# Pan-tilt water sprayer turret

**Who needs it, and why**
- A customer grows seedlings on a covered terrace, and pigeons eat them.
- He already has a camera that spots birds. He needs a small table-top turret that turns, tilts and sprays them with water.
- We make it to order: one this year.

**What it must do**
- Aim over a 150° sweep, from 30° below level to 45° above.
- Make a quarter turn in 0.5 s.
- Hit a bird 1.5 m away.
- Give a jet or a soft cone, changed by hand.
- Fire 20 one-second shots on one filling.

**What it works with**
- Customer's adapter: 12 V, 3 A (36 W), barrel plug 5.5 × 2.5 mm.
- Aim and fire commands by radio from the camera's computer.
- Water from a 0.4 litre drinking glass beside it: 82 mm across, 95 mm high, 78 mm wide and 88 mm deep inside.
- A small padlock with a 3 mm shackle, to keep children out of the electronics.

**Limits**
- Footprint 260 × 230 mm and height 300 mm in any aim; loose lines and the glass are extra.
- At most 1.2 kg dry, without the glass, so that it can be carried about.
- The electronics' housing takes 0.1 bar of water on its walls, in case it falls into the pond, and opens without tools.
- The water side is tight at 0.3 bar.
- It stands under a roof, but drips and drifting spray reach all of it.

**Cost and making**
- Materials, bought parts and outside work: at most €250.
- The maker is a small prototype workshop. One person assembles it with hand tools, and this single order can't pay for any tool of its own.

The designer's answer:

## What the brief asks of each joint

The nozzle with its carrier and water weighs less than 75 g. If all of it sat at the cap's tip, 66 mm from the tilt axis, tilt would need 0.075 × 9.81 × 0.066 = 0.05 N m. Pan lifts nothing on a level table. The harder load is a hand on the nozzle: I allow 10 N sideways, with the box held fast.

A quarter turn in 0.5 s needs well over 180°/s. Twenty shots from one glass limit the orifice.

## Choosing the layout

| Question | Chosen | Alternative, and why it loses |
|---|---|---|
| Drives | Two 55 g hobby servos | NEMA 17 steppers of about 280 g add 2 × 225 g to 0.9 kg: 1.35 kg, too heavy. Small geared steppers at 15 rpm need 1 s for a quarter turn |
| Place of the head | On the housing's lid | Beside this housing (224 × 189 mm), its 84 × 57 mm foot makes the length 308 mm or the depth 246 mm |
| Water | Submersible pump, 3.6 W | A sprayer's diaphragm pump takes some 24 W; with both servos stalled that passes 36 W |
| Housing | Printed PETG | A box folded from aluminium sheet needs its corners welded tight, and lugs, keepers and bosses as extra pieces. A mould can't be paid for by one order |
| Pan servo | Stands on a bonded foot | Sunk into the lid it saves height that we don't need, and opens a 40 × 20 mm hole over the electronics |

The housing is 200 × 150 mm at the seam, more than its 82 × 64 mm board needs. The rest gives the leads room to loop.

## Two axes on bought servos

| | Pan | Tilt |
|---|---|---|
| Needed | Acceleration and hose drag | 0.05 N m, plus hose drag |
| Servo gives | 0.35 N m lasting, 1.1 N m stalled | The same |
| Reducer | 240:1 spur gears | The same |
| Range | 180° | 87° below level to 63° above |
| Bearings | The servo's own, 14 mm apart | The servo's shaft and a ball bearing in the far leg |

The servo's rotor, seen through the gears, outweighs the head: ½ × 6.5 g × (5.3 mm)² × 240² = 0.0053 kg m². At 0.35 N m it reaches 350°/s in 0.09 s, so a quarter turn takes about 0.35 s.

The overhanging head loads the pan shaft with less than 0.1 N m, or 0.1 / 0.014 = 7 N at each bearing. A 10 N push on the nozzle, 82 mm above the upper bearing, is harder: 10 × 82 / 14 = 59 N on the lower one, or 59 / (4.6 × 1.2) = 11 MPa. The servo's glass-filled nylon case, good for some 100 MPa, bears that for a moment, so I leave out a turntable.

Tilt can have a second bearing for the price of one more leg, and people will turn the nozzle's cap by hand. Ten newtons at 61 mm make 0.61 N m. On the servo's shaft alone that is 44 N at each bearing. With a second bearing 46 mm away it is 13 N. So the nozzle rides on a U bracket held at both legs.

The U bracket's web lies 53 mm from the tilt axis. The cable ties under it pass 46.5 mm from the axis, and the servo bracket's farthest corner is at 41.6 mm, so the web swings clear.

## A foot that doesn't pierce the lid

The pan servo is bonded into a kerb on a shallow tray. Two foam pads hold the tray to the lid, and two 3 mm dowels in blind bosses place it. At stall the dowels, 58 mm apart, see 1.1 / 0.058 = 19 N each. A 10 N push on the nozzle, 125 mm up, pulls at the pads' edges with 1,250 / 12,250 = 0.1 MPa; if wet tape fails a test at that, the pads must grow. A plinth keeps the servo's lead and board above the tray's brim, and two drains empty the tray.

## Closing and opening the box

A tongue on the base presses 1.5 mm into a 4 mm foam gasket, a squeeze of 37%. Two sprung wire bails pull the lid down. Shut, their line of pull runs 1.6 mm behind the lever's pivot, so they hold themselves.

Lid and head weigh about 0.39 kg. Laid back to 135°, they hang some 185 mm behind the box's middle. The base's own edge, 70 mm back, would let the box fall: 0.39 × 115 = 45 against 0.44 × 70 = 31. A rib under each hinge therefore reaches the table at 92 mm: 0.39 × 93 = 36 against 40. These masses are estimates; pump and hose, some 0.07 kg, are left out. The margin is thin, so the pieces must be weighed before release, and the ribs lengthened if it shrinks.

## One nozzle, two sprays

At 0.3 bar water leaves at √(2 × 30,000 / 1000) = 7.75 m/s. A 1.2 mm orifice passes at most 1.13 mm² × 7.75 m/s = 8.8 ml/s, or 175 ml for 20 shots. A 2 mm orifice would take 487 ml, more than the glass holds.

Screwed home, the cap closes two swirl slots from above and sprays a cone. One turn out, water passes over them as a jet. The pump's grille has 0.8 mm slots, finer than any passage in the nozzle.

## Materials and processes for one turret

| Piece | Material | Process, and what it asks |
|---|---|---|
| Base, lid | PETG | Printed, supports under rim and tabs; sideways holes drilled |
| Tray | Clear PETG | Printed on its floor |
| Gasket, pads | Foam | Laser cut flat |
| Grid plate | ABS, 3 mm | Laser cut |
| Servo and U brackets | Aluminium 5052-H32, 1.9 mm | Laser cut and bent, inside radius one thickness |
| Latch levers | Stainless 304, 0.76 mm | Laser cut, formed |
| Bails | Stainless spring wire, 1.6 mm | Bent |
| Nozzle body | Acetal | Turned, milled |
| Nozzle cap | PP | Turned, milled, tapped |
| Sleeves | EPDM tube | Cut to length |
| Controller board | FR4, 1.6 mm | Etched in two layers, small parts reflowed on top, sockets soldered through it |

Servos, horns, pump, bearing, glands, connectors, hose and fasteners are bought.

## Power, leads and hose

Two stalled servos take 2 × 2 A × 6 V = 24 W, or 27 W through a 90% converter. The pump adds 3.6 W and the radio at most 12 V × 0.4 A = 4.8 W: 35 W in all. Each servo and the pump has its own resettable fuse. The board is drawn bare: fuses, converter and radio aren't in the model yet.

The servo and pump leads enter the base's rear wall through sealed glands, so the lid opens without unplugging. The tilt lead has a loose loop behind the pan servo for the head to draw on. The hose runs freely behind the box. At each end a rubber sleeve and a tie squeeze it behind a barb.

## Assembly and service

1. Screw the grid plate and board into the base; fit glands and power inlet.
2. On the loose lid, build gasket, dowels, pads, tray and pan servo.
3. Centre each servo under power before its horn goes on. Add the servo bracket, tilt servo, U bracket, bearing and nozzle.
4. Put hose and pump together and sink the pump.
5. With the lid beside the box, plug in the leads and close the glands. Then fit hinge pins, levers and bails.

The pan horn's screws lie under the tilt servo, which must come out first.

## Check against the brief

| Target | Verdict |
|---|---|
| 150° sweep | Met: 180° |
| −30° to +45° | Met: −87° to +63°; at −30° the jet clears the lid's far corner by about 40 mm |
| Quarter turn in 0.5 s | 0.35 s from ratings; to be tested with the hose |
| 1.5 m reach | To be tested: 60 × sin 26° / 9.81 = 2.7 m at 13° up, before drag and losses |
| Jet or cone by hand | Provided by the cap; spray to be tested |
| 20 shots | Met: 175 ml, and over 250 ml is usable: 48 cm² × 5.3 cm above the pump |
| 12 V, 36 W | To be tested: ratings give 35 W with both servos stalled, a thin margin |
| Plug and radio | Plug met; radio link to be tested |
| Glass | Met: the pump is 60 mm long, the glass 78 mm wide inside |
| Padlock | Met: 4 mm holes |
| 260 × 230 × 300 mm | Met: 227 × 198 × 258 mm, with the hose's sleeve swinging |
| 1.2 kg | Met by estimate: 0.9 kg |
| 0.1 bar on the housing | Stress about 10 MPa in the lid and at most 12 in the base's walls, against some 25 across the layers of printed PETG; strength and tightness to be tested |
| Opens without tools | Met: a bail's 100 N × 1.6 / 28 mm takes 6 N at the lever's tip |
| 0.3 bar water side | To be tested |
| Drips and spray | Missed: the servos are the weak spot, as water can get into them; the rest is to be tested |
| €250 | Not costed; printing and flat cutting serve it, but outside work and bought parts, sealed servos included, must be priced before release |
| No special tooling | Met: no mould or die; the latch levers are formed over a plain mandrel |
| One person, hand tools | Screws, pins, glue and ties need no more; pressing in the clinch nut with a vice is to be tried |

The servos have no seals except at their leads. Before release, both must give way to standard-size servos with sealed case and shaft that stall at no more than 2 A; their travel, fit in kerb, bracket and horn, weight, speed, torque and price are still to be checked. The model still has the unsealed servos.

These weak spots stay open until the buyer has answered whether they suit him:
- There is no brake, so the nozzle may sag without power.
- There is no stop button; pulling the plug stops everything. If he can't always reach it, the adapter's lead needs a switch.
- The pan servo's own bearings take every push on the nozzle.
- On a table the head touches down at about 135° of lid opening. Going further means lifting the box.

design.py (build123d, millimetres) builds the pieces and their assembly, and ends with product, the parts list, where each made piece names the folder of its shop programs. Its other words: bodies: what moves as one, the first standing still; joins: how the copies of a body hold; joints: a tree, each at 0 in the pose drawn; after: joints that move first; holds_by: the pair that keeps a setting, or hand, or load; lifted: off the floor for this move; flexible: thin and springy; stops: copies that meet at the end of a range; couples: gears, screws, belts and cables; followers: pushed along until they touch; cables: drawn only; order: each copy with the way it comes from, and how far; show: about six seconds of the product at work; comes_out: pulls right out; beside: lies by the product; pushed: stays until it is moved on; bends: pressed aside as the other moves; in_place: wound, tied or threaded where it sits; yearly: how many are made in a year; spec: the ratings, loads, sizes and flows of such a product; drives: what moves each axis; tools: tool points with their payload. Part 1 of 3:

FILE: design.py
"""Pan-tilt water sprayer turret: two servos aim a nozzle from the lid of a latched box; a pump in a tumbler feeds it."""

import math

from build123d import *


# Box
BOX_L, BOX_W, BOX_H = 200, 150, 105  # over the walls at the seam; over the lid
SEAM = 75
WALL, FLOOR, LID_WALL = 3.5, 4, 3
BASE_DRAFT, DRAFT = 2, 1
CORNER_R, EDGE_R, INNER_R = 4, 2.5, 2
RIM, RIM_R, RIM_COVE = 7, 7, 2
RIM_BOTTOM, RIM_TOP = 69, 81.5
RIM_X, RIM_Y = BOX_L / 2 + RIM, BOX_W / 2 + RIM
ROOT_Y = RIM_Y - 1  # tabs and lugs start inside the rim
GUARD_GAP, GUARD_T, GUARD_L = 2.5, 2.5, 144  # the flanges that shield the seam at both ends
SEAL_OUT, SEAL_R = 2, 4  # middle of tongue, gasket and groove, outside the wall
TONGUE_W, TONGUE_H = 2, 1.5
GROOVE_W, GROOVE_H = 6.4, 4
GASKET_W, GASKET_T = 6, 4  # the tongue squeezes it by 37%
PADLOCK_X, PADLOCK_Y, PADLOCK_D = -38, -86.5, 4
EYE_R, EYE_T = 5, 3  # the base's padlock tab
GRIP_LEFT, GRIP_RIGHT, GRIP_OUT, GRIP_NOSE = -46, -2, 10, 4  # the lid's tab
GRIP_LEFT_RUN, GRIP_RIGHT_RUN, GRIP_BLEND = 5, 2.5, 4

# Hinges
HINGE_X, HINGE_Y, HINGE_R = 66, RIM_Y + 6, 4
HINGE_PIN_D, HINGE_PIN_L, HINGE_PLAY = 3, 30, 0.3
HINGE_LUG = 4
BASE_LUGS, LID_LUGS = ([k * (HINGE_LUG + HINGE_PLAY) for k in places] for places in ((-3, -1, 1, 3), (-2, 0, 2)))
PIN_GRIP = 0.02  # by which the coiled pins stand over their holes in the base
HINGE_RIB_X = HINGE_X + max(BASE_LUGS)  # a rib carries the outer lug of each hinge
LID_OPEN, LID_REST_H = 180, 3  # swung right back, the lid's rim lies on the backs of the base's lugs

# Latches; a point is (distance in front of the box's middle, height)
LATCH_X = 75.5
PIVOT, BAIL_EYE, BAIL_SEAT = (84.9, 71.7), (83.5, 62), (83.1, 84.2)  # the bail pulls 1.5 behind the pivot, past dead centre
LUG_W, LUG_FRONT, LUG_BOTTOM, LUG_R = 14.6, 89.2, 67.25, 3.3
KEEPER_W, KEEPER_FRONT, KEEPER_TOP = 15.4, 86.2, 86.5
REST_AT, REST_T, REST_FRONT, REST_BOTTOM = 9, 3, 79, 56  # ribs that the shut lever lies on
LEVER_T, LEVER_BEND_R, LEVER_W, LEVER_FRONT = 0.76, 0.76, 16.6, 90
LEVER_TOP, LEVER_WAIST, LEVER_TIP, LEVER_TIP_W, LEVER_EAR_R = 66.7, 51.5, 44, 9.6, 2.6
LEVER_OPEN, BAIL_OPEN = 110, 180
LATCH_PIN_D, LATCH_PIN_L, LATCH_PLAY = 2, 18, 0.25
BAIL_D, BAIL_W, BAIL_R = 1.6, 22.2, 2.4  # on the wire's centre line
BAIL_GAP = 9  # between the ends, which spring into the lever one after the other, and stay in their eyes when the pull spreads the legs
BAIL_SHORT = 0.4  # the free bail is so much shorter than it sits: 0.25 takes up the play of pin and eyes, the rest pulls 100 N
BAIL_L = math.dist(BAIL_EYE, BAIL_SEAT)
BAIL_LEAN = math.degrees(math.atan2(BAIL_EYE[0] - BAIL_SEAT[0], BAIL_SEAT[1] - BAIL_EYE[1]))

# Inside the box
GRID_L, GRID_W, GRID_T, GRID_Z = 186, 136, 3, 14
GRID_PITCH, GRID_HOLE, GRID_COLUMNS, GRID_ROWS = 9, 4, 19, 13
GRID_SCREW_X, GRID_SCREW_HOLE = 81, 4
BOSS_D, BOSS_PILOT, BOSS_DEEP = 9, 2.8, 11.5
POST_D, POST_X, POST_Y = 6, 87, 62
STANDOFF_L, STANDOFF_AF = 12, 5.5
BOARD_L, BOARD_W, BOARD_T, BOARD_R, BOARD_HOLE = 82, 64, 1.6, 3, 3.2
BOARD_Y, BOARD_Z = -3 * GRID_PITCH, GRID_Z + GRID_T + STANDOFF_L
BOARD_HOLES = [(i * 4 * GRID_PITCH, j * 3 * GRID_PITCH) for i in (-1, 1) for j in (-1, 1)]
SOCKET_Y = 25
PUMP_SOCKET_X, PAN_SOCKET_X, TILT_SOCKET_X, SUPPLY_SOCKET_X = -24, -10, 4, 23
# poles, pitch, pin, drill, length, width, height, plug's height
SERVO_CONNECTOR = (3, 2.54, 0.64, 1.09, 10.2, 5, 11.4, 14)  # Molex SL
PUMP_CONNECTOR = (2, 2.5, 0.64, 1, 7.4, 5.8, 7, 7.8)  # JST XH
SUPPLY_CONNECTOR = (2, 3.96, 1.14, 1.7, 9.8, 8.4, 9.7, 13.3)  # JST VH, shrouded
SUPPLY_PEG, SUPPLY_PEG_HOLE = (3.48, -3.4), 1.45  # keys the VH header to the board
SOCKET_WALL, SOCKET_FLOOR, SOCKET_TAIL = 0.8, 2, 3.2
CONTACT_SHARE, CONTACT_DEEP, CONTACT_GRIP, WIRE_ENTRY = 0.65, 4.2, 0.04, 1
ENTRY_Z = 45
PUMP_GLAND_X, PAN_GLAND_X, TILT_GLAND_X, INLET_X = -50, -15, 20, 55
GLAND_D, GLAND_PITCH, GLAND_HOLE, GLAND_THREAD_L = 16, 1.5, 16.27, 12  # M16 x 1.5, whose bore passes the plugs; a 41/64 inch drill
GLAND_AF, GLAND_RING, GLAND_HEX, GLAND_H, GLAND_BORE, GLAND_SEAL = 19, 1, 5.5, 23, 10.8, 13.2
GLAND_NUT_AF, GLAND_NUT_H, GLAND_NECK, GLAND_DOME = 22, 5, 15, 6.5
INSERT_SQUEEZE, INSERT_PITCH = 0.15, 3  # each wire or cable has a hole of its own, this share smaller than it is
INLET_D, INLET_HOLE, INLET_L, INLET_FLANGE, INLET_FLANGE_H = 12, 12.2, 14, 13.8, 2  # DC barrel socket 5.5 x 2.5
INLET_FLATS, INLET_MOUTH, INLET_DEEP, INLET_PIN, INLET_TAG_Y, INLET_TAG = 11, 6.3, 10, 2.45, -4, (2.2, 0.4, 4.5)
INLET_NUT_AF, INLET_NUT_H, INLET_PANEL = 14, 4.3, 2
INLET_RING = 0.8  # a washer of 1, squeezed

# Foot of the turret
PAN_X, PAN_Y, FOOT_TURN = -10, 1, -30
TRAY_L, TRAY_W, TRAY_H, TRAY_R, TRAY_T, TRAY_DRAFT = 83, 56, 5, 10, 1.5, 5
TRAY_LIP, TRAY_LIP_T, TRAY_COVE = 0.7, 1.2, 0.75
TRAY_SHIFT, PADS_SHIFT = (5, 13), (10, 4)  # their middles, from the pan axis
PLINTH_H, KERB_T, KERB_GAP, KERB_NOTCH = 1.75, 1.3, 0.2, 8  # keeps the servo's grommet and board above the brim; the kerb locates it and takes its torque
DRAIN_L, DRAIN_W, DRAINS = 16, 10, [(-28, 17), (28, 17)]
PAD_L, PAD_W, PAD_T, PAD_R, PAD_GAP = 30, 35, 1.5, 3, 11
LOCATOR_D, LOCATOR_L, LOCATOR_PITCH, LOCATOR_PLAY, LOCATOR_SLOT = 3, 8, 58, 0.3, 4.6  # two dowels in the lid place the pads and the tray
LOCATOR_DEEP, LOCATOR_HOLE, LOCATOR_BOSS = LOCATOR_L - PAD_T - TRAY_T, 3.2, 8
PAD_HOLE_AT = ((LOCATOR_PITCH - PAD_L - PAD_GAP) / 2, 0)

# Standard servo; z = 0 under the ears, the output on the z axis
SERVO_L, SERVO_W, SERVO_NOSE, SERVO_R, SERVO_WALL = 40.4, 20, 10.1, 1.2, 1.2
SERVO_MID = SERVO_NOSE - SERVO_L / 2
SERVO_BOTTOM, SERVO_LOW_SEAM, SERVO_DECK, SERVO_SHOULDER, SERVO_TOP, SERVO_COLLAR = -27, -22, -3, 8, 10.5, 12
CROWN_W, CROWN_END, COLLAR_D, SERVO_BEVEL = 18.6, -27, 13, 2
EARS_L, EAR_T, EAR_HOLE, EAR_SLOT, EAR_PITCH_X, EAR_PITCH_Y = 54.5, 2.5, 4.4, 2.6, 49.5, 10
EAR_HOLES = [(SERVO_MID + i * EAR_PITCH_X / 2, j * EAR_PITCH_Y / 2) for i in (-1, 1) for j in (-1, 1)]
EYELET_D, EYELET_BORE, EYELET_L, EYELET_FLANGE, EYELET_FLANGE_T = 4.3, 3.1, 2.4, 6.5, 0.5  # centres an ear on its screw
SPLINE_D, SPLINE_ROOT, SPLINE_TEETH, SPLINE_TOP = 5.9, 5.3, 25, 15.9  # 25T servo spline
LEAD_Z, WIRE_D, GROMMET_OUT = -23.6, 1.3, 2
# Inside the servo
CASE_SCREWS = [(SERVO_MID + i * 17.8, j * 7.6) for i in (-1, 1) for j in (-1, 1)]
CASE_SCREW_D, CASE_SCREW_L, CASE_SCREW_SEAT, CASE_HEAD_D, CASE_POST_D = 2, 30, -25.4, 3.4, 3.8
STAGES = [(0.3, 10, 50), (0.35, 10, 40), (0.35, 10, 40), (0.45, 12, 36)]  # module, pinion, wheel: 240 to 1
SHIFT, BACKLASH, PRESSURE_ANGLE = 0.4, 0.04, 20
CENTRES = [m * (pinion + wheel) / 2 for m, pinion, wheel in STAGES]
RATIOS = [wheel / pinion for m, pinion, wheel in STAGES]
MIDDLE_PIN_X = -CENTRES[3]
END_PIN_X, MOTOR_X = MIDDLE_PIN_X - CENTRES[2], MIDDLE_PIN_X - CENTRES[0]
LAYERS = [(-2.7, -1.4), (0.1, 1.8), (6.7, 8.7), (2.3, 6.3)]  # the wheels of the four stages
GEAR_PIN_D, GEAR_PLAY, BRIDGE = 1.5, 0.05, (-1.1, 0)
SERVO_CEILING, SERVO_UNDER_DECK = SERVO_TOP - SERVO_WALL, SERVO_DECK - SERVO_WALL
BUSH_D, BUSH_TOP, OUTPUT_FOOT_D = 9, 11.4, 4.6
THIRD_ROOM_D, OUTPUT_ROOM_D, OUTPUT_ROOM_TOP = 15, 17.4, LAYERS[3][1] + 0.4  # the cover's pockets round the two upper wheels
STOP_W, STOP_H, STOP_FROM, STOP_TO, STOP_LUG, STOP_AT = 2.4, 2.4, 4, 7.2, 3, 105  # a rib on the output wheel meets a lug of the cover so many degrees each way
MOTOR_D, MOTOR_BOTTOM, MOTOR_SHAFT, MOTOR_BOSS, ARMATURE_D, ARMATURE = 15.5, -21.5, 1.5, 4.5, 10.6, (-17, -8)
POT_W, POT_BOTTOM, POT_TOP, POT_SHAFT, POT_FLAT = 10, -12, -7, 3, 2
SERVO_BOARD = (-24.1, -23.1)

# Horn: 25T disc, four M3 on a 14 circle
HORN_D, HORN_T, HORN_HUB_D, HORN_H, HORN_WEB, HORN_PCD = 20, 3, 9, 4.6, 1.3, 14
HORN_EDGE, HORN_FIT, SPLINE_LEAD_IN = 0.3, 0.04, 0.4  # chamfers; play on the spline's diameters
HORN_TOP = SPLINE_TOP + HORN_WEB
M3, M3_CLEAR = 3, 3.2

# Brackets; x is the way of aim, y the tilt axis
SHEET, BEND_R, CENTRE_HOLE = 1.9, 1.9, 8
HEAD_TURN, TILT_UP = -36, 6
TILT_X, TILT_Y, TILT_RISE = -15.5, -1, 12.5  # from the pan axis; above the servo bracket's floor
U_WIDTH, U_LEG_W, U_TOP, U_HOLES, U_HOLE = 56, 25, 53, (19, 37), 3.2
TAB_Y = TILT_Y - U_WIDTH / 2 + SHEET + HORN_TOP  # the face that the tilt servo's ears lie on
TAB_W, TAB_GAP, TAB_H, TAB_R, RELIEF_W = 8.2, 41.4, 25.4, 2, 2
TAB_MID = TILT_X - SERVO_MID
FLOOR_FRONT, FLOOR_WING = -12, 14
BACK_FROM, BACK_TO, BACK_H, BACK_HOLES_X, BACK_HOLES_PITCH, BACK_HOLE = -25.5, 14.7, 27, 11.5, 5, 3
IDLER_D, IDLER_W, IDLER_FLANGE, IDLER_FLANGE_T, IDLER_INNER = 8, 4, 9.5, 0.9, 4.6  # F693ZZ
IDLER_SEAT, IDLER_LEAD_IN = IDLER_D + 0.03, 0.3  # the bearing slides in by hand and is set with retaining compound
CLINCH_D, CLINCH_H, CLINCH_SHANK, CLINCH_SHANK_L = 6.3, 1.5, 4.2, 0.9
IDLER_Y = TILT_Y + U_WIDTH / 2 + IDLER_FLANGE_T - IDLER_W
BACK_Y = IDLER_Y - CLINCH_H  # the back's outer face

# Nozzle; z runs along the jet from the back of the cap
NOZZLE_X, NOZZLE_Z, NOZZLE_RISE = -0.8, 61.2, 7  # on the U-bracket
CAP_L, CAP_BACK_D, CAP_FRONT_D, CAP_NOSE_R, CAP_EDGE, CAP_DIMPLE = 20, 15, 12, 1.2, 0.4, 2.6
FLUTES, FLUTE_D, FLUTE_FROM, FLUTE_TO = 10, 3.175, 3, 2 / 3 * CAP_L  # the flutes run out in the taper and leave the front smooth
FLUTE_CIRCLE = CAP_BACK_D - (CAP_BACK_D - CAP_FRONT_D) * FLUTE_TO / CAP_L + FLUTE_D
CAP_BORE, CAP_BORE_L, CAP_LEAD_IN, CAP_THREAD_TO, CAP_FLOOR = 10, 6.2, (0.4, 0.7), 16.8, 18.4  # the tap's lead lies beyond the body's thread with the cap screwed home
ORIFICE, ORIFICE_CONE = 1.2, 2.2
THREAD_D, THREAD_PITCH, THREAD_FROM, THREAD_TO, THREAD_LEAD_IN, RELIEF_D = 8, 1, 6.6, 14, 0.6, 6.6  # M8 x 1
SPIGOT_D, SPIGOT_L, BARB_D, BARB_L = 5.8, 10, 6.5, 4  # for hose of 5 mm bore
SHANK_D, SHANK_END = 7.5, -24
NOZZLE_END = SHANK_END - SPIGOT_L
NOZZLE_COLLAR_D, NOZZLE_COLLAR, FLARE_R = 12, (-5.6, -4.1), 1.5
FOOT = (-12.5, -1.3)  # over this length neck, collar and shank reach down to the bracket's web
KEY_X, KEY_L, KEY_W, KEY_H, KEY_EDGE, KEY_PLAY = -5.5, 6, 3, 1.6, 0.3, 0.25  # under the foot, in a slot of the web
LAND_D, LAND_TO, RING_GROOVE_D, RING_GROOVE, RING_BORE, RING_CORD = 9.8, 5, 7.6, (2, 4), 7.5, 1.5
# Screwed home, the cap closes the swirl slots from above and sprays a cone; a turn out, as drawn, the water passes over them as a jet
SWIRL_HEAD_D, SWIRL_FACE, SWIRL_D, SWIRL_SLOT, SWIRL_DEEP = 6.4, CAP_FLOOR - THREAD_PITCH, 2.6, 1.2, 1.2
WATER_BORE, WATER_BORE_TO, PORT_D, PORT_DEEP = 4, 7, 1.4, 11.8
PORT = (1.8, 0.65)  # at the outer end of a slot, which meets the chamber at its rim
TIE_W, TIE_T, TIE_HEAD, TIE_STUB, TIE_HOLE = 2.5, 1, (5, 4.7, 3.6), 1, 3.2
NECK_TIE, SHANK_TIE = (-2.7, LAND_D, 1), (-9, SHANK_D, -1)  # where each tie lies, the diameter that it goes round, and the side of its head
HOSE_D, HOSE_BORE, SLEEVE_D, SLEEVE_L = 7, 5, 9, 44
SLEEVE_TIE = 4.5  # behind the barb, where it squeezes sleeve and hose onto the spigot

# Tumbler and pump; the pump's z axis points out of its inlet, y up its outlet
GLASS_X, GLASS_Y, GLASS_D, GLASS_H, GLASS_WALL, GLASS_BASE, GLASS_FOOT_R, GLASS_COVE = -222, 23, 82, 95, 2, 7, 6, 10
PUMP_TURN, PUMP_TIP, PUMP_ASIDE = -33, 16, 14  # it lies tipped: one long edge on the glass's floor, both ends of the other up in the cove
PUMP_W, PUMP_R, PUMP_BODY_L, PUMP_COVER_L, PUMP_WALL = 24, 3, 40, 14, 1.5
PUMP_SCREW_PITCH, PUMP_SCREW_D, PUMP_SCREW_L, PUMP_HEAD_D, PUMP_HEAD_H = 17.4, 2, 18, 3.6, 1.4
OUTLET_X, OUTLET_Z, OUTLET_D, OUTLET_SHOULDER = -4.5, 5, 8, 21
OUTLET_END = OUTLET_SHOULDER + SPIGOT_L
OUTLET_BOSS_D, OUTLET_BOSS = 9.6, (11, 14.5)
GRILLE_SLOT, GRILLE_PITCH, GRILLE_SLOTS = 0.8, 1.4, 4  # finer than any way through the nozzle
PUMP_INLET_D, PUMP_INLET_L, PUMP_EYE = 9, 5, 6
PUMP_CABLE_D, PUMP_CABLE_Y, PUMP_CABLE_Z = 3.4, 4, -22
# Inside the pump
VOLUTE_D, VOLUTE_H, WELL_D, WELL_L, WELL_WALL, PUMP_SHAFT = 17, 7, 11, 17, 0.7, 1.5
PUMP_RING_D, PUMP_RING_CORD = 19.4, 1
IMPELLER_D, IMPELLER_VANES, IMPELLER_HUB, MAGNET_D, MAGNET = 14, 5, 4, 10, (-15, -4)
STATOR_D, STATOR_POLES, PUMP_BOARD = 20, 4, (-25, -24)

# Places
UP, DOWN = (Align.CENTER, Align.CENTER, Align.MIN), (Align.CENTER, Align.CENTER, Align.MAX)
ON_LID = Pos(PAN_X, PAN_Y, BOX_H) * Rot(0, 0, FOOT_TURN)
TRAY = ON_LID * Pos(*TRAY_SHIFT, PAD_T)
PADS = [ON_LID * Pos(*PADS_SHIFT) * Rot(0, 0, turn) * Pos((PAD_L + PAD_GAP) / 2, 0) for turn in (180, 0)]
LOCATORS = [Pos(*PADS_SHIFT) * Pos(side * LOCATOR_PITCH / 2, 0) for side in (-1, 1)]
FOOT_IN_TRAY = Pos(*TRAY_SHIFT).inverse()
PAN_SERVO = ON_LID * Pos(0, 0, PAD_T + TRAY_T + PLINTH_H - SERVO_BOTTOM) * Rot(0, 0, -90)
PAN_OUTPUT = HEAD_TURN - FOOT_TURN
HEAD = Pos(PAN_X, PAN_Y, PAN_SERVO.position.Z + HORN_TOP) * Rot(0, 0, HEAD_TURN)
TILT_SERVO = HEAD * Pos(TILT_X, TAB_Y, SHEET + TILT_RISE) * Rot(90, 0, 0) * Rot(0, 0, 180)
YOKE = HEAD * Pos(TILT_X, TILT_Y, SHEET + TILT_RISE) * Rot(0, -TILT_UP, 0)
IDLER = HEAD * Pos(TILT_X, IDLER_Y, SHEET + TILT_RISE) * Rot(-90, 0, 0)
NOZZLE_ON_YOKE = Pos(NOZZLE_X, 0, NOZZLE_Z) * Rot(0, 90 - NOZZLE_RISE, 0)
NOZZLE = YOKE * NOZZLE_ON_YOKE
PUMP_RISE = PUMP_R + (PUMP_W / 2 - PUMP_R) * math.sqrt(2) * math.cos(math.radians(45 - PUMP_TIP))
PUMP = Pos(GLASS_X, GLASS_Y, GLASS_BASE) * Rot(0, 0, PUMP_TURN + 90) * Pos(-PUMP_ASIDE, (PUMP_COVER_L - PUMP_BODY_L) / 2, PUMP_RISE) * Rot(90, 0, 0) * Rot(0, 0, -PUMP_TIP)
OUTLET = Pos(OUTLET_X, 0, OUTLET_Z) * Rot(-90, 0, 0)
SLEEVES = [NOZZLE * Pos(0, 0, SHANK_END) * Rot(180, 0, 0), PUMP * OUTLET * Pos(0, 0, OUTLET_SHOULDER)]
SERVOS = [(PAN_SERVO, PAN_OUTPUT), (TILT_SERVO, TILT_UP)]
OUTPUTS = [servo * Rot(0, 0, turn) for servo, turn in SERVOS]
HORNS = [output * Pos(0, 0, HORN_TOP) for output in OUTPUTS]
BOARD = Pos(0, BOARD_Y, BOARD_Z)
PUMP_SOCKET, PAN_SOCKET, TILT_SOCKET, SUPPLY_SOCKET = [BOARD * Pos(x, SOCKET_Y, BOARD_T) for x in (PUMP_SOCKET_X, PAN_SOCKET_X, TILT_SOCKET_X, SUPPLY_SOCKET_X)]
ENTRY_Y = BOX_W / 2 - (SEAM - ENTRY_Z) * math.tan(math.radians(BASE_DRAFT))
*GLANDS, INLET = [Pos(x, ENTRY_Y, ENTRY_Z) * Rot(-90 - BASE_DRAFT, 0, 0) for x in (PUMP_GLAND_X, PAN_GLAND_X, TILT_GLAND_X, INLET_X)]
INLET_SEAT = INLET * Pos(0, 0, INLET_RING)
LATCHES, HINGES = (-LATCH_X, LATCH_X), (-HINGE_X, HINGE_X)
FRONT = Plane(origin=(0, 0, 0), x_dir=(0, -1, 0), z_dir=(-1, 0, 0))  # side views of the latch


def tan(degrees):
    return math.tan(math.radians(degrees))


def polar(radius, degrees):
    return radius * math.cos(math.radians(degrees)), radius * math.sin(math.radians(degrees))


def level(z):
    return Plane.XY.offset(z)


def hanging(z):
    """A sketch plane at height z that faces down."""
    return Plane(origin=(0, 0, z), x_dir=(1, 0, 0), z_dir=(0, 0, -1))


def disc(diameter, z0, z1, at=(0, 0)):
    """An upright cylinder from z0 to z1."""
    return Solid.make_cylinder(diameter / 2, z1 - z0, Plane(origin=(*at, z0)))


def turned(*points):
    """The outline (radius, z), revolved about the z axis."""
    with BuildPart() as body:
        with BuildSketch(Plane.XZ):
            Polygon(*points, align=None)
        revolve(axis=Axis.Z)
    return body.part


def tub(plane, length, width, depth, draft, corner, edge):
    """A tapered block with round corners, and a round edge at its far face."""
    with BuildPart() as block:
        with BuildSketch(plane):
            Rectangle(length, width)
        extrude(amount=depth, taper=draft)
        fillet([e for e in block.edges() if e.bounding_box().size.Z > depth / 2], corner)
        fillet(block.faces().sort_by(Axis(plane.origin, plane.z_dir))[-1].edges(), edge)
    return block.part


def seal_line(width):
    """A band along the seal between base and lid."""
    with BuildSketch() as band:
        for side, mode in ((1, Mode.ADD), (-1, Mode.SUBTRACT)):
            RectangleRounded(BOX_L + 2 * SEAL_OUT + side * width, BOX_W + 2 * SEAL_OUT + side * width, SEAL_R + side * width / 2, mode=mode)
    return band.sketch


def eye_outline():
    """The base's padlock tab, from above."""
    with BuildSketch() as eye:
        with Locations((PADLOCK_X, PADLOCK_Y)):
            Circle(EYE_R)
        root = -ROOT_Y
        across, out = polar(EYE_R, -45)
        Polygon((PADLOCK_X - across, PADLOCK_Y + out), (PADLOCK_X + across, PADLOCK_Y + out), (PADLOCK_X + across + root - PADLOCK_Y - out, root), (PADLOCK_X - across - root + PADLOCK_Y + out, root), align=None)
    return eye.sketch


# ---- Box


def make_box_base():
    under_rim = 2 * (SEAM - RIM_BOTTOM) * tan(BASE_DRAFT)
    back = 2 * HINGE_Y - RIM_Y
    with BuildPart() as base:
        # walls and floor, rim and end guards
        add(tub(hanging(RIM_BOTTOM), BOX_L - under_rim, BOX_W - under_rim, RIM_BOTTOM, BASE_DRAFT, CORNER_R, EDGE_R))
        with BuildSketch(level(RIM_BOTTOM)):
            RectangleRounded(2 * RIM_X, 2 * RIM_Y, RIM_R)
        extrude(amount=SEAM - RIM_BOTTOM)
        fillet(base.faces().filter_by(Plane.XY).sort_by(Axis.Z)[1].inner_wires()[0].edges(), RIM_COVE)
        with BuildSketch(level(RIM_BOTTOM)):
            Rectangle(2 * (RIM_X + GUARD_GAP + GUARD_T), GUARD_L)
        extrude(amount=RIM_TOP - RIM_BOTTOM)
        with BuildSketch(level(SEAM)):
            Rectangle(2 * (RIM_X + GUARD_GAP), GUARD_L)
        extrude(amount=RIM_TOP - SEAM, mode=Mode.SUBTRACT)
        # latch lugs, and the ribs that the levers lie on
        with BuildSketch(*[FRONT.offset(x) for x in LATCHES]) as nose:
            Polygon((ROOT_Y, LUG_BOTTOM), (LUG_FRONT, LUG_BOTTOM), (LUG_FRONT, SEAM), (ROOT_Y, SEAM), align=None)
            fillet(nose.vertices().group_by(Axis.Y)[-1].sort_by(Axis.X)[-1], LUG_R)
        extrude(amount=LUG_W / 2, both=True)
        with BuildSketch(*[FRONT.offset(x + side * REST_AT) for x in LATCHES for side in (-1, 1)]):
            Polygon((BOX_W / 2 - WALL, REST_BOTTOM), (REST_FRONT, REST_BOTTOM), (REST_FRONT, RIM_BOTTOM), (BOX_W / 2 - WALL, RIM_BOTTOM), align=None)
        extrude(amount=REST_T / 2, both=True)
        with Locations(*[Location((x, -PIVOT[0], PIVOT[1]), (0, 90, 0)) for x in LATCHES]):
            Cylinder(LATCH_PIN_D / 2, LATCH_PIN_L, mode=Mode.SUBTRACT)
        # hinge lugs and their ribs
        with BuildSketch(*[Plane.YZ.offset(x + at) for x in HINGES for at in BASE_LUGS]):
            Polygon((ROOT_Y, RIM_BOTTOM), (back, RIM_BOTTOM), (back, RIM_BOTTOM + LID_REST_H), (HINGE_Y + HINGE_R, SEAM), (ROOT_Y, SEAM), align=None)
            with Locations((HINGE_Y, SEAM)):
                Circle(HINGE_R)
        extrude(amount=HINGE_LUG / 2, both=True)
        with BuildSketch():
            with Locations((0, HINGE_Y + HINGE_R)), GridLocations(2 * HINGE_RIB_X, 0, 2, 1):
                Rectangle(HINGE_LUG, HINGE_Y + HINGE_R - BOX_W / 2 + 2 * WALL, align=(Align.CENTER, Align.MAX))
        extrude(amount=RIM_BOTTOM)
        with Locations(*[Location((x, HINGE_Y, SEAM), (0, 90, 0)) for x in HINGES]):
            Cylinder(HINGE_PIN_D / 2, HINGE_PIN_L + 2, mode=Mode.SUBTRACT)
        # padlock tab
        extrude(level(SEAM - EYE_T) * eye_outline(), amount=EYE_T)
        add(disc(PADLOCK_D, SEAM - EYE_T, SEAM, (PADLOCK_X, PADLOCK_Y)), mode=Mode.SUBTRACT)
        # room and tongue
        add(tub(hanging(SEAM), BOX_L - 2 * WALL, BOX_W - 2 * WALL, SEAM - FLOOR, BASE_DRAFT, INNER_R, INNER_R - 0.3), mode=Mode.SUBTRACT)
        extrude(level(SEAM) * seal_line(TONGUE_W), amount=TONGUE_H)
        # bosses and posts under the grid plate
        with BuildSketch(level(FLOOR)):
            with GridLocations(2 * GRID_SCREW_X, 0, 2, 1):
                Circle(BOSS_D / 2)
            with GridLocations(2 * POST_X, 2 * POST_Y, 2, 2):
                Circle(POST_D / 2)
        extrude(amount=GRID_Z - FLOOR)
        with BuildSketch(hanging(GRID_Z)):
            with GridLocations(2 * GRID_SCREW_X, 0, 2, 1):
                Circle(BOSS_PILOT / 2)
        extrude(amount=BOSS_DEEP, mode=Mode.SUBTRACT)
        # cable entries
        with Locations(*GLANDS):
            Cylinder(GLAND_HOLE / 2, 3 * WALL, mode=Mode.SUBTRACT)
        with Locations(INLET):
            Cylinder(INLET_HOLE / 2, 3 * WALL, mode=Mode.SUBTRACT)
    return base.part


def make_lid():
    seat = BAIL_SEAT[1] - BAIL_D / 2 + BAIL_SHORT
    lip = BAIL_SEAT[0] + BAIL_D / 2 + LATCH_PLAY
    with BuildPart() as grip:
        with BuildSketch(level(SEAM)) as plan:
            root, foot, front = -ROOT_Y, -RIM_Y + 0.2, -RIM_Y - GRIP_OUT
            left, right = GRIP_LEFT - GRIP_LEFT_RUN, GRIP_RIGHT + GRIP_RIGHT_RUN
            Polygon((GRIP_LEFT, front), (GRIP_RIGHT, front), (right, foot), (right + GRIP_BLEND, foot), (right + GRIP_BLEND, root), (left - GRIP_BLEND, root), (left - GRIP_BLEND, foot), (left, foot), align=None)
            fillet(plan.vertices().group_by(Axis.Y)[1].sort_by(Axis.X)[1:3], GRIP_BLEND)
            fillet(plan.vertices().group_by(Axis.Y)[0], 3)
        extrude(amount=RIM_TOP - SEAM)
        with BuildSketch(FRONT):
            Polygon((ROOT_Y, RIM_TOP), (RIM_Y + GRIP_OUT + 1, SEAM + GRIP_NOSE), (RIM_Y + GRIP_OUT + 1, RIM_TOP), align=None)
        extrude(amount=BOX_L, both=True, mode=Mode.SUBTRACT)
    with BuildPart() as lid:
        with BuildSketch(level(SEAM)):
            RectangleRounded(2 * RIM_X, 2 * RIM_Y, RIM_R)
        extrude(amount=RIM_TOP - SEAM)
        fillet(lid.faces().sort_by(Axis.Z)[-1].edges(), 0.8)
        add(tub(level(RIM_TOP), BOX_L, BOX_W, BOX_H - RIM_TOP, DRAFT, CORNER_R, EDGE_R))
        # tab to lift and lock it by
        add(grip.part)
        add(disc(PADLOCK_D, SEAM, RIM_TOP, (PADLOCK_X, PADLOCK_Y)), mode=Mode.SUBTRACT)
        # keepers for the bails
        with BuildSketch(*[FRONT.offset(x) for x in LATCHES]) as keeper:
            Polygon((ROOT_Y, SEAM), (KEEPER_FRONT, SEAM), (KEEPER_FRONT, KEEPER_TOP), (lip, KEEPER_TOP), (lip, seat), (ROOT_Y, seat), align=None)
            fillet(keeper.vertices().group_by(Axis.Y)[-1], 0.8)
        extrude(amount=KEEPER_W / 2, both=True)
        # hinge lugs
        with BuildSketch(*[Plane.YZ.offset(x + at) for x in HINGES for at in LID_LUGS]):
            with Locations((HINGE_Y, SEAM)):
                Circle(HINGE_R)
                Polygon((0, 0), polar(HINGE_R, 35), (0, RIM_TOP - SEAM), (ROOT_Y - HINGE_Y, RIM_TOP - SEAM), (ROOT_Y - HINGE_Y, 0), align=None)
                Circle((HINGE_PIN_D + HINGE_PLAY) / 2, mode=Mode.SUBTRACT)
        extrude(amount=HINGE_LUG / 2, both=True)
        # room and gasket groove
        add(tub(level(SEAM), BOX_L - 2 * LID_WALL, BOX_W - 2 * LID_WALL, BOX_H - LID_WALL - SEAM, DRAFT, INNER_R, INNER_R - 0.3), mode=Mode.SUBTRACT)
        extrude(level(SEAM) * seal_line(GROOVE_W), amount=GROOVE_H, mode=Mode.SUBTRACT)
        # blind bosses for the dowels of the turret's foot
        with Locations(*[ON_LID * at for at in LOCATORS]):
            Cylinder(LOCATOR_BOSS / 2, LOCATOR_DEEP + LID_WALL, align=DOWN)
            Cylinder(LOCATOR_HOLE / 2, LOCATOR_DEEP, align=DOWN, mode=Mode.SUBTRACT)
    return lid.part


def make_gasket():
    with BuildPart() as gasket:
        extrude(seal_line(GASKET_W), amount=GASKET_T)
    return gasket.part


def lever_cheek():
    """Corners of the latch lever's side, as (distance in front, height), from the top of its bend round the ear."""
    bend = LEVER_FRONT - LEVER_T - LEVER_BEND_R
    return [(bend, LEVER_TOP), (PIVOT[0] + LEVER_EAR_R, LEVER_TOP + 1), (PIVOT[0] + LEVER_EAR_R, PIVOT[1]), (PIVOT[0] - LEVER_EAR_R, PIVOT[1]),
            (PIVOT[0] - LEVER_EAR_R, LUG_BOTTOM - 1), (REST_FRONT + 0.4, BAIL_EYE[1]), (REST_FRONT, REST_BOTTOM), (REST_FRONT + 2, LEVER_WAIST), (bend, LEVER_WAIST)]


def make_latch_lever():
    flat = LEVER_W / 2 - LEVER_T - LEVER_BEND_R
    bend = LEVER_FRONT - LEVER_T - LEVER_BEND_R
    with BuildPart() as lever:
        with BuildSketch(Plane.XZ.offset(LEVER_FRONT - LEVER_T)) as face:
            Polygon((-LEVER_TIP_W / 2, LEVER_TIP), (LEVER_TIP_W / 2, LEVER_TIP), (flat, LEVER_WAIST), (flat, LEVER_TOP), (-flat, LEVER_TOP), (-flat, LEVER_WAIST), align=None)
            fillet(face.vertices().group_by(Axis.Y)[0], 1)
        extrude(amount=LEVER_T)
        with BuildSketch(level(LEVER_WAIST)):
            with Locations((flat, -bend)):
                Circle(LEVER_BEND_R + LEVER_T)
                Circle(LEVER_BEND_R, mode=Mode.SUBTRACT)
                Rectangle(5, 5, align=(Align.MIN, Align.MAX), mode=Mode.INTERSECT)
        extrude(amount=LEVER_TOP - LEVER_WAIST)
        with BuildSketch(FRONT.offset(-LEVER_W / 2)) as cheek:
            Polygon(*lever_cheek(), align=None)
            fillet(cheek.vertices().sort_by_distance((REST_FRONT + 2, LEVER_WAIST))[0], 2)
            with Locations(PIVOT):
                Circle(LEVER_EAR_R)
                Circle((LATCH_PIN_D + LATCH_PLAY) / 2, mode=Mode.SUBTRACT)
            with Locations(BAIL_EYE):
                Circle((BAIL_D + LATCH_PLAY) / 2, mode=Mode.SUBTRACT)
        extrude(amount=LEVER_T)
        mirror(about=Plane.YZ)
    return lever.part


def make_latch_bail():
    with BuildPart() as bail:
        with BuildLine() as path:
            FilletPolyline((BAIL_GAP / 2, 0, 0), (BAIL_W / 2, 0, 0), (BAIL_W / 2, 0, BAIL_L), (-BAIL_W / 2, 0, BAIL_L), (-BAIL_W / 2, 0, 0), (-BAIL_GAP / 2, 0, 0), radius=BAIL_R)
        with BuildSketch(Plane.YZ.offset(BAIL_GAP / 2)):
            Circle(BAIL_D / 2)
        sweep(path=path.wire())
    return bail.part


def make_grid_plate():
    cells = [c.position for c in GridLocations(GRID_PITCH, GRID_PITCH, GRID_COLUMNS, GRID_ROWS).local_locations]
    fixings = [Vector(x, BOARD_Y + y) for x, y in BOARD_HOLES]
    with BuildPart() as plate:
        with BuildSketch():
            RectangleRounded(GRID_L, GRID_W, CORNER_R)
            with GridLocations(2 * GRID_SCREW_X, 0, 2, 1):
                Circle(GRID_SCREW_HOLE / 2, mode=Mode.SUBTRACT)
            with Locations(*fixings):
                Circle(M3_CLEAR / 2, mode=Mode.SUBTRACT)
            with Locations(*[c for c in cells if c not in fixings and math.hypot(abs(c.X) - GRID_SCREW_X, c.Y) > 1.2 * GRID_PITCH]):
                Rectangle(GRID_HOLE, GRID_HOLE, mode=Mode.SUBTRACT)
        extrude(amount=GRID_T)
    return plate.part


# ---- Electrics

SOCKETS = [(PUMP_SOCKET_X, PUMP_CONNECTOR), (PAN_SOCKET_X, SERVO_CONNECTOR), (TILT_SOCKET_X, SERVO_CONNECTOR), (SUPPLY_SOCKET_X, SUPPLY_CONNECTOR)]


def make_controller_board():
    with BuildPart() as board:
        with BuildSketch():
            RectangleRounded(BOARD_L, BOARD_W, BOARD_R)
            with Locations(*BOARD_HOLES):
                Circle(BOARD_HOLE / 2, mode=Mode.SUBTRACT)
            for x, (poles, pitch, pin, drill, *_) in SOCKETS:
                with Locations((x, SOCKET_Y)), GridLocations(pitch, 0, poles, 1):
                    Circle(drill / 2, mode=Mode.SUBTRACT)
            with Locations((SUPPLY_SOCKET_X, SOCKET_Y)), Locations(SUPPLY_PEG):
                Circle(SUPPLY_PEG_HOLE / 2, mode=Mode.SUBTRACT)
        extrude(amount=BOARD_T)
    return board.part


def at_poles(sockets, poles, pitch, *_):
    return [socket * pole for socket in sockets for pole in GridLocations(pitch, 0, poles, 1).local_locations]


def make_socket_pin(poles, pitch, pin, *_):
    with BuildPart() as post:
        with Locations((0, 0, -SOCKET_TAIL)):
            Box(pin, pin, SOCKET_TAIL + SOCKET_FLOOR + CONTACT_DEEP - 0.2, align=UP)
    return post.part


def make_socket(poles, pitch, pin, drill, length, width, height, plug_height):
    with BuildPart() as socket:
        Box(length, width, height, align=UP)
        with Locations((0, 0, SOCKET_FLOOR)):
            Box(length - 2 * SOCKET_WALL, width - 2 * SOCKET_WALL, height, align=UP, mode=Mode.SUBTRACT)
        with Locations((pitch / 2, -width / 2, SOCKET_FLOOR)):  # keyway
            Box(1.1, 2 * SOCKET_WALL, height, align=UP, mode=Mode.SUBTRACT)
        with GridLocations(pitch, 0, poles, 1):
            Box(pin, pin, SOCKET_FLOOR, align=UP, mode=Mode.SUBTRACT)
    return socket.part


def make_supply_socket():
    with BuildPart() as socket:
        add(make_socket(*SUPPLY_CONNECTOR))
        add(disc(SUPPLY_PEG_HOLE - 0.2, -BOARD_T - 0.4, 0, SUPPLY_PEG))
    return socket.part


def make_contact(poles, pitch, pin, drill, length, width, height, plug_height):
    """A plug's crimp contact, which grips one pin of the socket."""
    with BuildPart() as contact:
        with Locations((0, 0, SOCKET_FLOOR)):
            Box(CONTACT_SHARE * pitch, CONTACT_SHARE * pitch, plug_height - WIRE_ENTRY, align=UP)
            Box(pin - CONTACT_GRIP, pin - CONTACT_GRIP, CONTACT_DEEP, align=UP, mode=Mode.SUBTRACT)
    return contact.part


def make_plug(poles, pitch, pin, drill, length, width, height, plug_height):
    with BuildPart() as plug:
        with Locations((0, 0, SOCKET_FLOOR)):
            Box(length - 2 * SOCKET_WALL, width - 2 * SOCKET_WALL, plug_height, align=UP)
            with GridLocations(pitch, 0, poles, 1):
                Box(CONTACT_SHARE * pitch, CONTACT_SHARE * pitch, plug_height, align=UP, mode=Mode.SUBTRACT)
        with Locations((pitch / 2, SOCKET_WALL / 2 - width / 2, SOCKET_FLOOR)):  # key
            Box(0.9, SOCKET_WALL, plug_height, align=UP)
    return plug.part


def hexagon(across, z0, z1, bore):
    """A chamfered hexagon with a bore."""
    corner = across / math.sqrt(3)
    cut = (corner - across / 2) * tan(30)
    with BuildPart() as nut:
        add(turned((bore / 2, z0), (across / 2, z0), (corner, z0 + cut), (corner, z1 - cut), (across / 2, z1), (bore / 2, z1)))
        with BuildSketch(level(z0)):
            RegularPolygon(across / 2 - 0.002, 6, major_radius=False)
        extrude(amount=z1 - z0, mode=Mode.INTERSECT)
    return nut.part


def make_standoff():
    with BuildPart() as standoff:
        Cylinder(0.59 * STANDOFF_AF, STANDOFF_L, align=UP)
        chamfer(standoff.edges().filter_by(GeomType.CIRCLE), 0.08 * STANDOFF_AF)
        with BuildSketch():
            RegularPolygon(STANDOFF_AF / 2, 6, major_radius=False, rotation=30)
        extrude(amount=STANDOFF_L, mode=Mode.INTERSECT)
        Cylinder(M3 / 2, STANDOFF_L, align=UP, mode=Mode.SUBTRACT)
    return standoff.part


def make_gland():
    r, end = GLAND_D / 2, GLAND_RING - GLAND_THREAD_L
    with BuildPart() as gland:
        add(turned((0, end), (r - 0.7, end), (r, end + 0.7), (r, GLAND_NECK - 0.5), (r - 0.5, GLAND_NECK), (0, GLAND_NECK)))
        add(hexagon(GLAND_AF, GLAND_RING, GLAND_HEX, GLAND_BORE))
        add(disc(GLAND_BORE, end, GLAND_NECK), mode=Mode.SUBTRACT)
        add(disc(GLAND_SEAL, GLAND_HEX, GLAND_NECK), mode=Mode.SUBTRACT)
    return gland.part


def make_gland_dome():
    with BuildPart() as dome:
        add(disc(GLAND_AF - 0.6, GLAND_DOME, GLAND_H))
        fillet(dome.edges().group_by(Axis.Z)[-1], 3)
        add(hexagon(GLAND_AF, GLAND_DOME, GLAND_H - 7.5, GLAND_BORE))
        add(disc(GLAND_BORE, GLAND_DOME, GLAND_H), mode=Mode.SUBTRACT)
        add(disc(GLAND_SEAL, GLAND_DOME, GLAND_H - 2), mode=Mode.SUBTRACT)
        add(disc(GLAND_D, GLAND_DOME, GLAND_NECK + 1), mode=Mode.SUBTRACT)
    return dome.part


def make_gland_insert(cores, core_d):
    """A rubber insert with a hole for each core; its slits are drawn shut"""
    with BuildPart() as insert:
        with BuildSketch(level(GLAND_HEX)):
            Circle(GLAND_SEAL / 2)
            with GridLocations(INSERT_PITCH, 0, cores, 1):
                Circle((1 - INSERT_SQUEEZE) * core_d / 2, mode=Mode.SUBTRACT)
        extrude(amount=GLAND_H - 2 - GLAND_HEX)
    return insert.part


def make_sealing_washer(outside, bore, thickness):
    with BuildPart() as washer:
        Cylinder(outside / 2, thickness, align=UP)
        Cylinder(bore / 2, thickness, align=UP, mode=Mode.SUBTRACT)
    return washer.part


def make_gland_nut():
    return hexagon(GLAND_NUT_AF, -WALL - GLAND_NUT_H, -WALL, GLAND_D)


def make_inlet():
    with BuildPart() as inlet:
        Cylinder(INLET_D / 2, INLET_L, align=DOWN)
        Box(INLET_D, INLET_FLATS, 2 * INLET_L, mode=Mode.INTERSECT)
        Cylinder(INLET_FLANGE / 2, INLET_FLANGE_H, align=UP)
        chamfer(inlet.edges().group_by(Axis.Z)[-1], 0.5)
        add(disc(INLET_MOUTH, INLET_FLANGE_H - INLET_DEEP, INLET_FLANGE_H), mode=Mode.SUBTRACT)
    return inlet.part


def make_inlet_contacts():
    wide, thick, long = INLET_TAG
    with BuildPart() as contacts:
        add(disc(INLET_PIN, INLET_FLANGE_H - INLET_DEEP, INLET_FLANGE_H - 1))
        fillet(contacts.edges().group_by(Axis.Z)[-1], 0.3 * INLET_PIN)
        for y in (0, INLET_TAG_Y, -INLET_TAG_Y):  # solder tags of centre pin, sleeve and switch
            with Locations((0, y, -INLET_L - long / 2)):
                Box(wide, thick, long)
            with Locations(Location((0, y, -INLET_L - 0.65 * long), (90, 0, 0))):
                Cylinder(0.28 * wide, 2, mode=Mode.SUBTRACT)
    return contacts.part


def make_inlet_nut():
    with BuildPart() as nut:
        with BuildSketch(level(-INLET_PANEL)):
            RegularPolygon(INLET_NUT_AF / 2, 6, major_radius=False, rotation=30)
            Circle(INLET_D / 2 + 0.02, mode=Mode.SUBTRACT)
        extrude(amount=-INLET_NUT_H)
    return nut.part


# ---- Foot


def make_pad():
    with BuildPart() as pad:
        with BuildSketch():
            RectangleRounded(PAD_L, PAD_W, PAD_R)
            with Locations(PAD_HOLE_AT):  # for the lid's dowel
                Circle((LOCATOR_D + LOCATOR_PLAY) / 2, mode=Mode.SUBTRACT)
        extrude(amount=PAD_T)
    return pad.part


def tray_openings():
    """Two drains, and a hole and a slot for the lid's dowels."""
    with BuildSketch() as openings:
        with Locations(*DRAINS):
            SlotOverall(DRAIN_L, DRAIN_W)
        with Locations(FOOT_IN_TRAY * LOCATORS[0]):
            Circle((LOCATOR_D + LOCATOR_PLAY) / 2)
        with Locations(FOOT_IN_TRAY * LOCATORS[1]):
            SlotOverall(LOCATOR_SLOT, LOCATOR_D + LOCATOR_PLAY)
    return openings.sketch


def make_tray():
    def round_servo(plane, gap):
        with BuildSketch() as outline:
            with Locations(FOOT_IN_TRAY * Pos(0, -SERVO_MID)):
                RectangleRounded(SERVO_W + 2 * gap, SERVO_L + 2 * gap, SERVO_R + gap)
        return plane * outline.sketch

    seat = TRAY_T + PLINTH_H
    with BuildPart() as tray:
        add(tub(hanging(TRAY_H), TRAY_L, TRAY_W, TRAY_H, TRAY_DRAFT, TRAY_R, TRAY_T))
        with BuildSketch(hanging(TRAY_H)):
            RectangleRounded(TRAY_L + 2 * TRAY_LIP, TRAY_W + 2 * TRAY_LIP, TRAY_R + TRAY_LIP)
        lip = extrude(amount=TRAY_LIP_T)
        extrude(lip.faces().sort_by(Axis.Z)[0], amount=2 * TRAY_LIP, taper=40)
        add(tub(hanging(TRAY_H), TRAY_L - 2 * TRAY_T, TRAY_W - 2 * TRAY_T, TRAY_H - TRAY_T, TRAY_DRAFT, TRAY_R - TRAY_T, TRAY_COVE), mode=Mode.SUBTRACT)
        # plinth, with a kerb round the servo that is open under its lead
        extrude(round_servo(level(TRAY_T), KERB_GAP + KERB_T), amount=TRAY_H - TRAY_T)
        fillet(tray.faces().filter_by(Plane.XY).sort_by(Axis.Z)[1].inner_wires()[0].edges(), TRAY_COVE)
        extrude(round_servo(level(seat), KERB_GAP), amount=TRAY_H - seat, mode=Mode.SUBTRACT)
        with Locations(FOOT_IN_TRAY * Pos(0, -SERVO_NOSE, seat)):
            Box(KERB_NOTCH, 3 * KERB_T, TRAY_H, align=UP, mode=Mode.SUBTRACT)
        # a sill carries the lead from the plinth to the wall
        with Locations((-TRAY_SHIFT[0], TRAY_T / 2 - TRAY_W / 2, TRAY_T)):
            Box(KERB_NOTCH, (TRAY_W - TRAY_T) / 2 - TRAY_SHIFT[1] - SERVO_NOSE, PLINTH_H, align=(Align.CENTER, Align.MIN, Align.MIN))
        extrude(tray_openings(), amount=TRAY_T, mode=Mode.SUBTRACT)
    return tray.part


# ---- Servo


def case_outline(inset=0):
    """The servo case from above; inset, the room between its walls and corner posts."""
    with BuildSketch() as outline:
        with Locations((SERVO_MID, 0)):
            RectangleRounded(SERVO_L - 2 * inset, SERVO_W - 2 * inset, SERVO_R)
        if inset:
            with Locations(*CASE_SCREWS):
                Circle(CASE_POST_D / 2, mode=Mode.SUBTRACT)
    return outline.sketch


def crown_outline(inset=0):
    with BuildSketch() as outline:
        Circle(CROWN_W / 2 - inset)
        Rectangle(-CROWN_END - inset, CROWN_W - 2 * inset, align=(Align.MAX, Align.CENTER))
    return outline.sketch

def make_servo_top_cover():
    with BuildPart() as cover:
        extrude(level(SERVO_DECK) * case_outline(), amount=SERVO_SHOULDER - SERVO_DECK)
        chamfer(cover.faces().sort_by(Axis.Z)[0].edges(), 0.2)
        chamfer(cover.faces().sort_by(Axis.Z)[-1].edges(), 0.4)
        with BuildSketch(Plane.XZ):  # bevel over the motor's end
            with Locations((SERVO_NOSE - SERVO_L, SERVO_SHOULDER)):
                Polygon((0, 0), (0, -SERVO_BEVEL), (SERVO_BEVEL, 0), align=None)
        extrude(amount=SERVO_W, both=True, mode=Mode.SUBTRACT)
        extrude(level(SERVO_SHOULDER) * crown_outline(), amount=SERVO_TOP - SERVO_SHOULDER)
        chamfer(cover.faces().sort_by(Axis.Z)[-1].edges(), 0.5)
        add(turned((0, SERVO_TOP), (COLLAR_D / 2, SERVO_TOP), (COLLAR_D / 2, SERVO_COLLAR - 0.5), (COLLAR_D / 2 - 0.5, SERVO_COLLAR), (0, SERVO_COLLAR)))
        with Locations((-18.5, 0, SERVO_TOP)):  # recess for the label
            Box(13, 16, 0.15, align=DOWN, mode=Mode.SUBTRACT)
        # slotted ears, each with a rib
        with BuildSketch():
            with Locations((SERVO_MID, 0)):
                RectangleRounded(EARS_L, CROWN_W, 1.5)
            with Locations(*EAR_HOLES):
                Circle(EAR_HOLE / 2, mode=Mode.SUBTRACT)
            with Locations((SERVO_MID, 0)), GridLocations(EARS_L, EAR_PITCH_Y, 2, 2):
                Rectangle(EARS_L - EAR_PITCH_X, EAR_SLOT, mode=Mode.SUBTRACT)
        extrude(amount=EAR_T)
        with BuildSketch(Plane.XZ):
            with Locations((SERVO_MID, EAR_T)):
                Polygon((-EARS_L / 2 + 1, 0), (EARS_L / 2 - 1, 0), (SERVO_L / 2, 2), (-SERVO_L / 2, 2), align=None)
        extrude(amount=0.6, both=True)
        # gear room, stop lugs and seats
        ceiling = SERVO_SHOULDER - SERVO_BEVEL
        extrude(level(SERVO_DECK) * case_outline(SERVO_WALL), amount=ceiling - SERVO_DECK, mode=Mode.SUBTRACT)
        extrude(level(ceiling) * crown_outline(SERVO_WALL), amount=SERVO_CEILING - ceiling, mode=Mode.SUBTRACT)
        add(disc(OUTPUT_ROOM_D, ceiling, OUTPUT_ROOM_TOP), mode=Mode.SUBTRACT)
        with BuildSketch(level(OUTPUT_ROOM_TOP)):
            for side in (-1, 1):
                with Locations(Rot(0, 0, side * STOP_AT) * Pos(STOP_FROM, side * (STOP_W + STOP_LUG) / 2)):
                    Rectangle(CROWN_W / 2, STOP_LUG, align=(Align.MIN, Align.CENTER))
            add(crown_outline(SERVO_WALL), mode=Mode.INTERSECT)
            with Locations((MIDDLE_PIN_X, 0)):
                Circle(THIRD_ROOM_D / 2, mode=Mode.SUBTRACT)
        extrude(amount=SERVO_CEILING - OUTPUT_ROOM_TOP)
        add(disc(BUSH_D, SERVO_CEILING, BUSH_TOP), mode=Mode.SUBTRACT)
        add(disc(SPLINE_D + 0.5, BUSH_TOP, SERVO_COLLAR), mode=Mode.SUBTRACT)
        for x in (MIDDLE_PIN_X, END_PIN_X):
            add(disc(GEAR_PIN_D, SERVO_CEILING, SERVO_CEILING + 0.7, (x, 0)), mode=Mode.SUBTRACT)
        for at in CASE_SCREWS:
            add(disc(CASE_SCREW_D, SERVO_DECK, CASE_SCREW_SEAT + CASE_SCREW_L + 1, at), mode=Mode.SUBTRACT)
    return cover.part


def make_servo_middle_case():
    with BuildPart() as case:
        extrude(level(SERVO_LOW_SEAM) * case_outline(), amount=SERVO_DECK - SERVO_LOW_SEAM)
        # motor room, deck, and the bridge over the motor's pinion
        extrude(level(SERVO_LOW_SEAM) * case_outline(SERVO_WALL), amount=SERVO_UNDER_DECK - SERVO_LOW_SEAM, mode=Mode.SUBTRACT)
        add(disc(MOTOR_D + 2, SERVO_UNDER_DECK - 6, SERVO_UNDER_DECK, (MOTOR_X, 0)))
        add(disc(MOTOR_D, SERVO_UNDER_DECK - 6, SERVO_UNDER_DECK, (MOTOR_X, 0)), mode=Mode.SUBTRACT)
        with Locations((MOTOR_X - 4.5, 0, SERVO_DECK)):
            Box(3.6, 6, BRIDGE[1] - SERVO_DECK, align=UP)
        with Locations((MOTOR_X - 1.5, 0, BRIDGE[0])):
            Box(8, 6, BRIDGE[1] - BRIDGE[0], align=UP)
        add(disc(MOTOR_BOSS, SERVO_UNDER_DECK, SERVO_DECK, (MOTOR_X, 0)), mode=Mode.SUBTRACT)
        add(disc(OUTPUT_FOOT_D + GEAR_PLAY, SERVO_UNDER_DECK, SERVO_DECK), mode=Mode.SUBTRACT)
        add(disc(GEAR_PIN_D, SERVO_DECK - 0.9, SERVO_DECK, (MIDDLE_PIN_X, 0)), mode=Mode.SUBTRACT)
        add(disc(GEAR_PIN_D, BRIDGE[1] - 0.9, BRIDGE[1], (END_PIN_X, 0)), mode=Mode.SUBTRACT)
        for at in CASE_SCREWS:
            add(disc(CASE_SCREW_D + 0.2, SERVO_LOW_SEAM, SERVO_DECK, at), mode=Mode.SUBTRACT)
    return case.part


def make_servo_bottom_cover():
    with BuildPart() as cover:
        extrude(level(SERVO_BOTTOM) * case_outline(), amount=SERVO_LOW_SEAM - SERVO_BOTTOM)
        chamfer(cover.faces().sort_by(Axis.Z)[0].edges(), 0.4)
        chamfer(cover.faces().sort_by(Axis.Z)[-1].edges(), 0.2)
        extrude(level(SERVO_BOTTOM + SERVO_WALL) * case_outline(SERVO_WALL), amount=SERVO_LOW_SEAM - SERVO_BOTTOM, mode=Mode.SUBTRACT)
        for at in CASE_SCREWS:
            add(disc(CASE_SCREW_D + 0.2, SERVO_BOTTOM, SERVO_LOW_SEAM, at), mode=Mode.SUBTRACT)
            add(disc(CASE_HEAD_D + 0.1, SERVO_BOTTOM, CASE_SCREW_SEAT, at), mode=Mode.SUBTRACT)
        with Locations((SERVO_NOSE, 0, LEAD_Z)):  # notch for the grommet
            Box(3 * SERVO_WALL, 6, 2 * (SERVO_LOW_SEAM - LEAD_Z), mode=Mode.SUBTRACT)
    return cover.part


def make_servo_grommet():
    with BuildPart() as grommet:
        with Locations((SERVO_NOSE + (GROMMET_OUT - SERVO_WALL) / 2, 0, LEAD_Z)):
            Box(GROMMET_OUT + SERVO_WALL, 6, 2 * (SERVO_LOW_SEAM - LEAD_Z))
            chamfer(grommet.faces().sort_by(Axis.X)[-1].edges(), 0.5)
            Box(GROMMET_OUT + SERVO_WALL, 3 * WIRE_D + 0.2, WIRE_D + 0.2, mode=Mode.SUBTRACT)
    return grommet.part


def teeth(module, count, shift):
    """An involute spur gear; a wheel has a tooth on +x, a pinion (shifted out) a gap."""
    pressure = math.radians(PRESSURE_ANGLE)
    pitch = module * count / 2
    base, root, tip = pitch * math.cos(pressure), pitch - module * (1.25 - shift), pitch + module * (1 + shift)
    involute = lambda angle: math.tan(angle) - angle
    thick = (module * (math.pi / 2 + 2 * shift * math.tan(pressure)) - BACKLASH / 2) / (2 * pitch)
    half = lambda r: math.degrees(thick + involute(pressure) - involute(math.acos(min(base / r, 1))))
    flank = [root, (max(base, root) + tip) / 2, tip]
    step = 360 / count
    tooth = [ThreePointArc(*[polar(r, -half(r)) for r in flank]), Line(polar(tip, -half(tip)), polar(tip, half(tip))),
             ThreePointArc(*[polar(r, half(r)) for r in flank[::-1]]), Line(polar(root, half(root)), polar(root, step - half(root)))]
    return Face(Wire([edge.edge().rotate(Axis.Z, (k + (0.5 if shift > 0 else 0)) * step) for k in range(count) for edge in tooth]))


def make_servo_gear(stage, pinion, ends, hub):
    """A compound gear: the wheel of one stage and the pinion of the next."""
    (module, _, wheel), (next_module, count, _), (z0, z1) = STAGES[stage], STAGES[stage + 1], LAYERS[stage]
    large, small = level(z0) * teeth(module, wheel, -SHIFT), level(pinion[0]) * teeth(next_module, count, SHIFT)
    with BuildPart() as gear:
        add(disc(2.6, *ends))
        if hub:
            add(disc(hub, z1, pinion[0]))
        extrude(small, amount=pinion[1] - pinion[0], dir=(0, 0, 1))
        extrude(large, amount=z1 - z0, dir=(0, 0, 1))
        add(disc(GEAR_PIN_D + GEAR_PLAY, *ends), mode=Mode.SUBTRACT)
    return gear.part


def make_servo_first_gear():
    return make_servo_gear(0, (LAYERS[0][1], LAYERS[1][1] + 0.2), (SERVO_DECK + GEAR_PLAY, LAYERS[1][1] + 0.25), 0)


def make_servo_second_gear():
    return make_servo_gear(1, (LAYERS[2][0] - 0.2, LAYERS[2][1] + 0.2), (BRIDGE[1] + GEAR_PLAY, SERVO_CEILING - GEAR_PLAY), 6)


def make_servo_third_gear():
    return make_servo_gear(2, (LAYERS[3][0] - 0.1, LAYERS[2][0]), (LAYERS[1][1] + 0.25 + GEAR_PLAY, SERVO_CEILING - GEAR_PLAY), 0)


def make_servo_pin(foot):
    with BuildPart() as pin:
        add(disc(GEAR_PIN_D, foot - 0.9, SERVO_CEILING + 0.7))
    return pin.part


def spline(extra=0):
    """The 25-tooth spline's outline, extra larger across."""
    step = 360 / SPLINE_TEETH
    return [polar((d + extra) / 2, (k + part) * step) for k in range(SPLINE_TEETH) for d, part in ((SPLINE_D, -0.12), (SPLINE_D, 0.12), (SPLINE_ROOT, 0.5))]
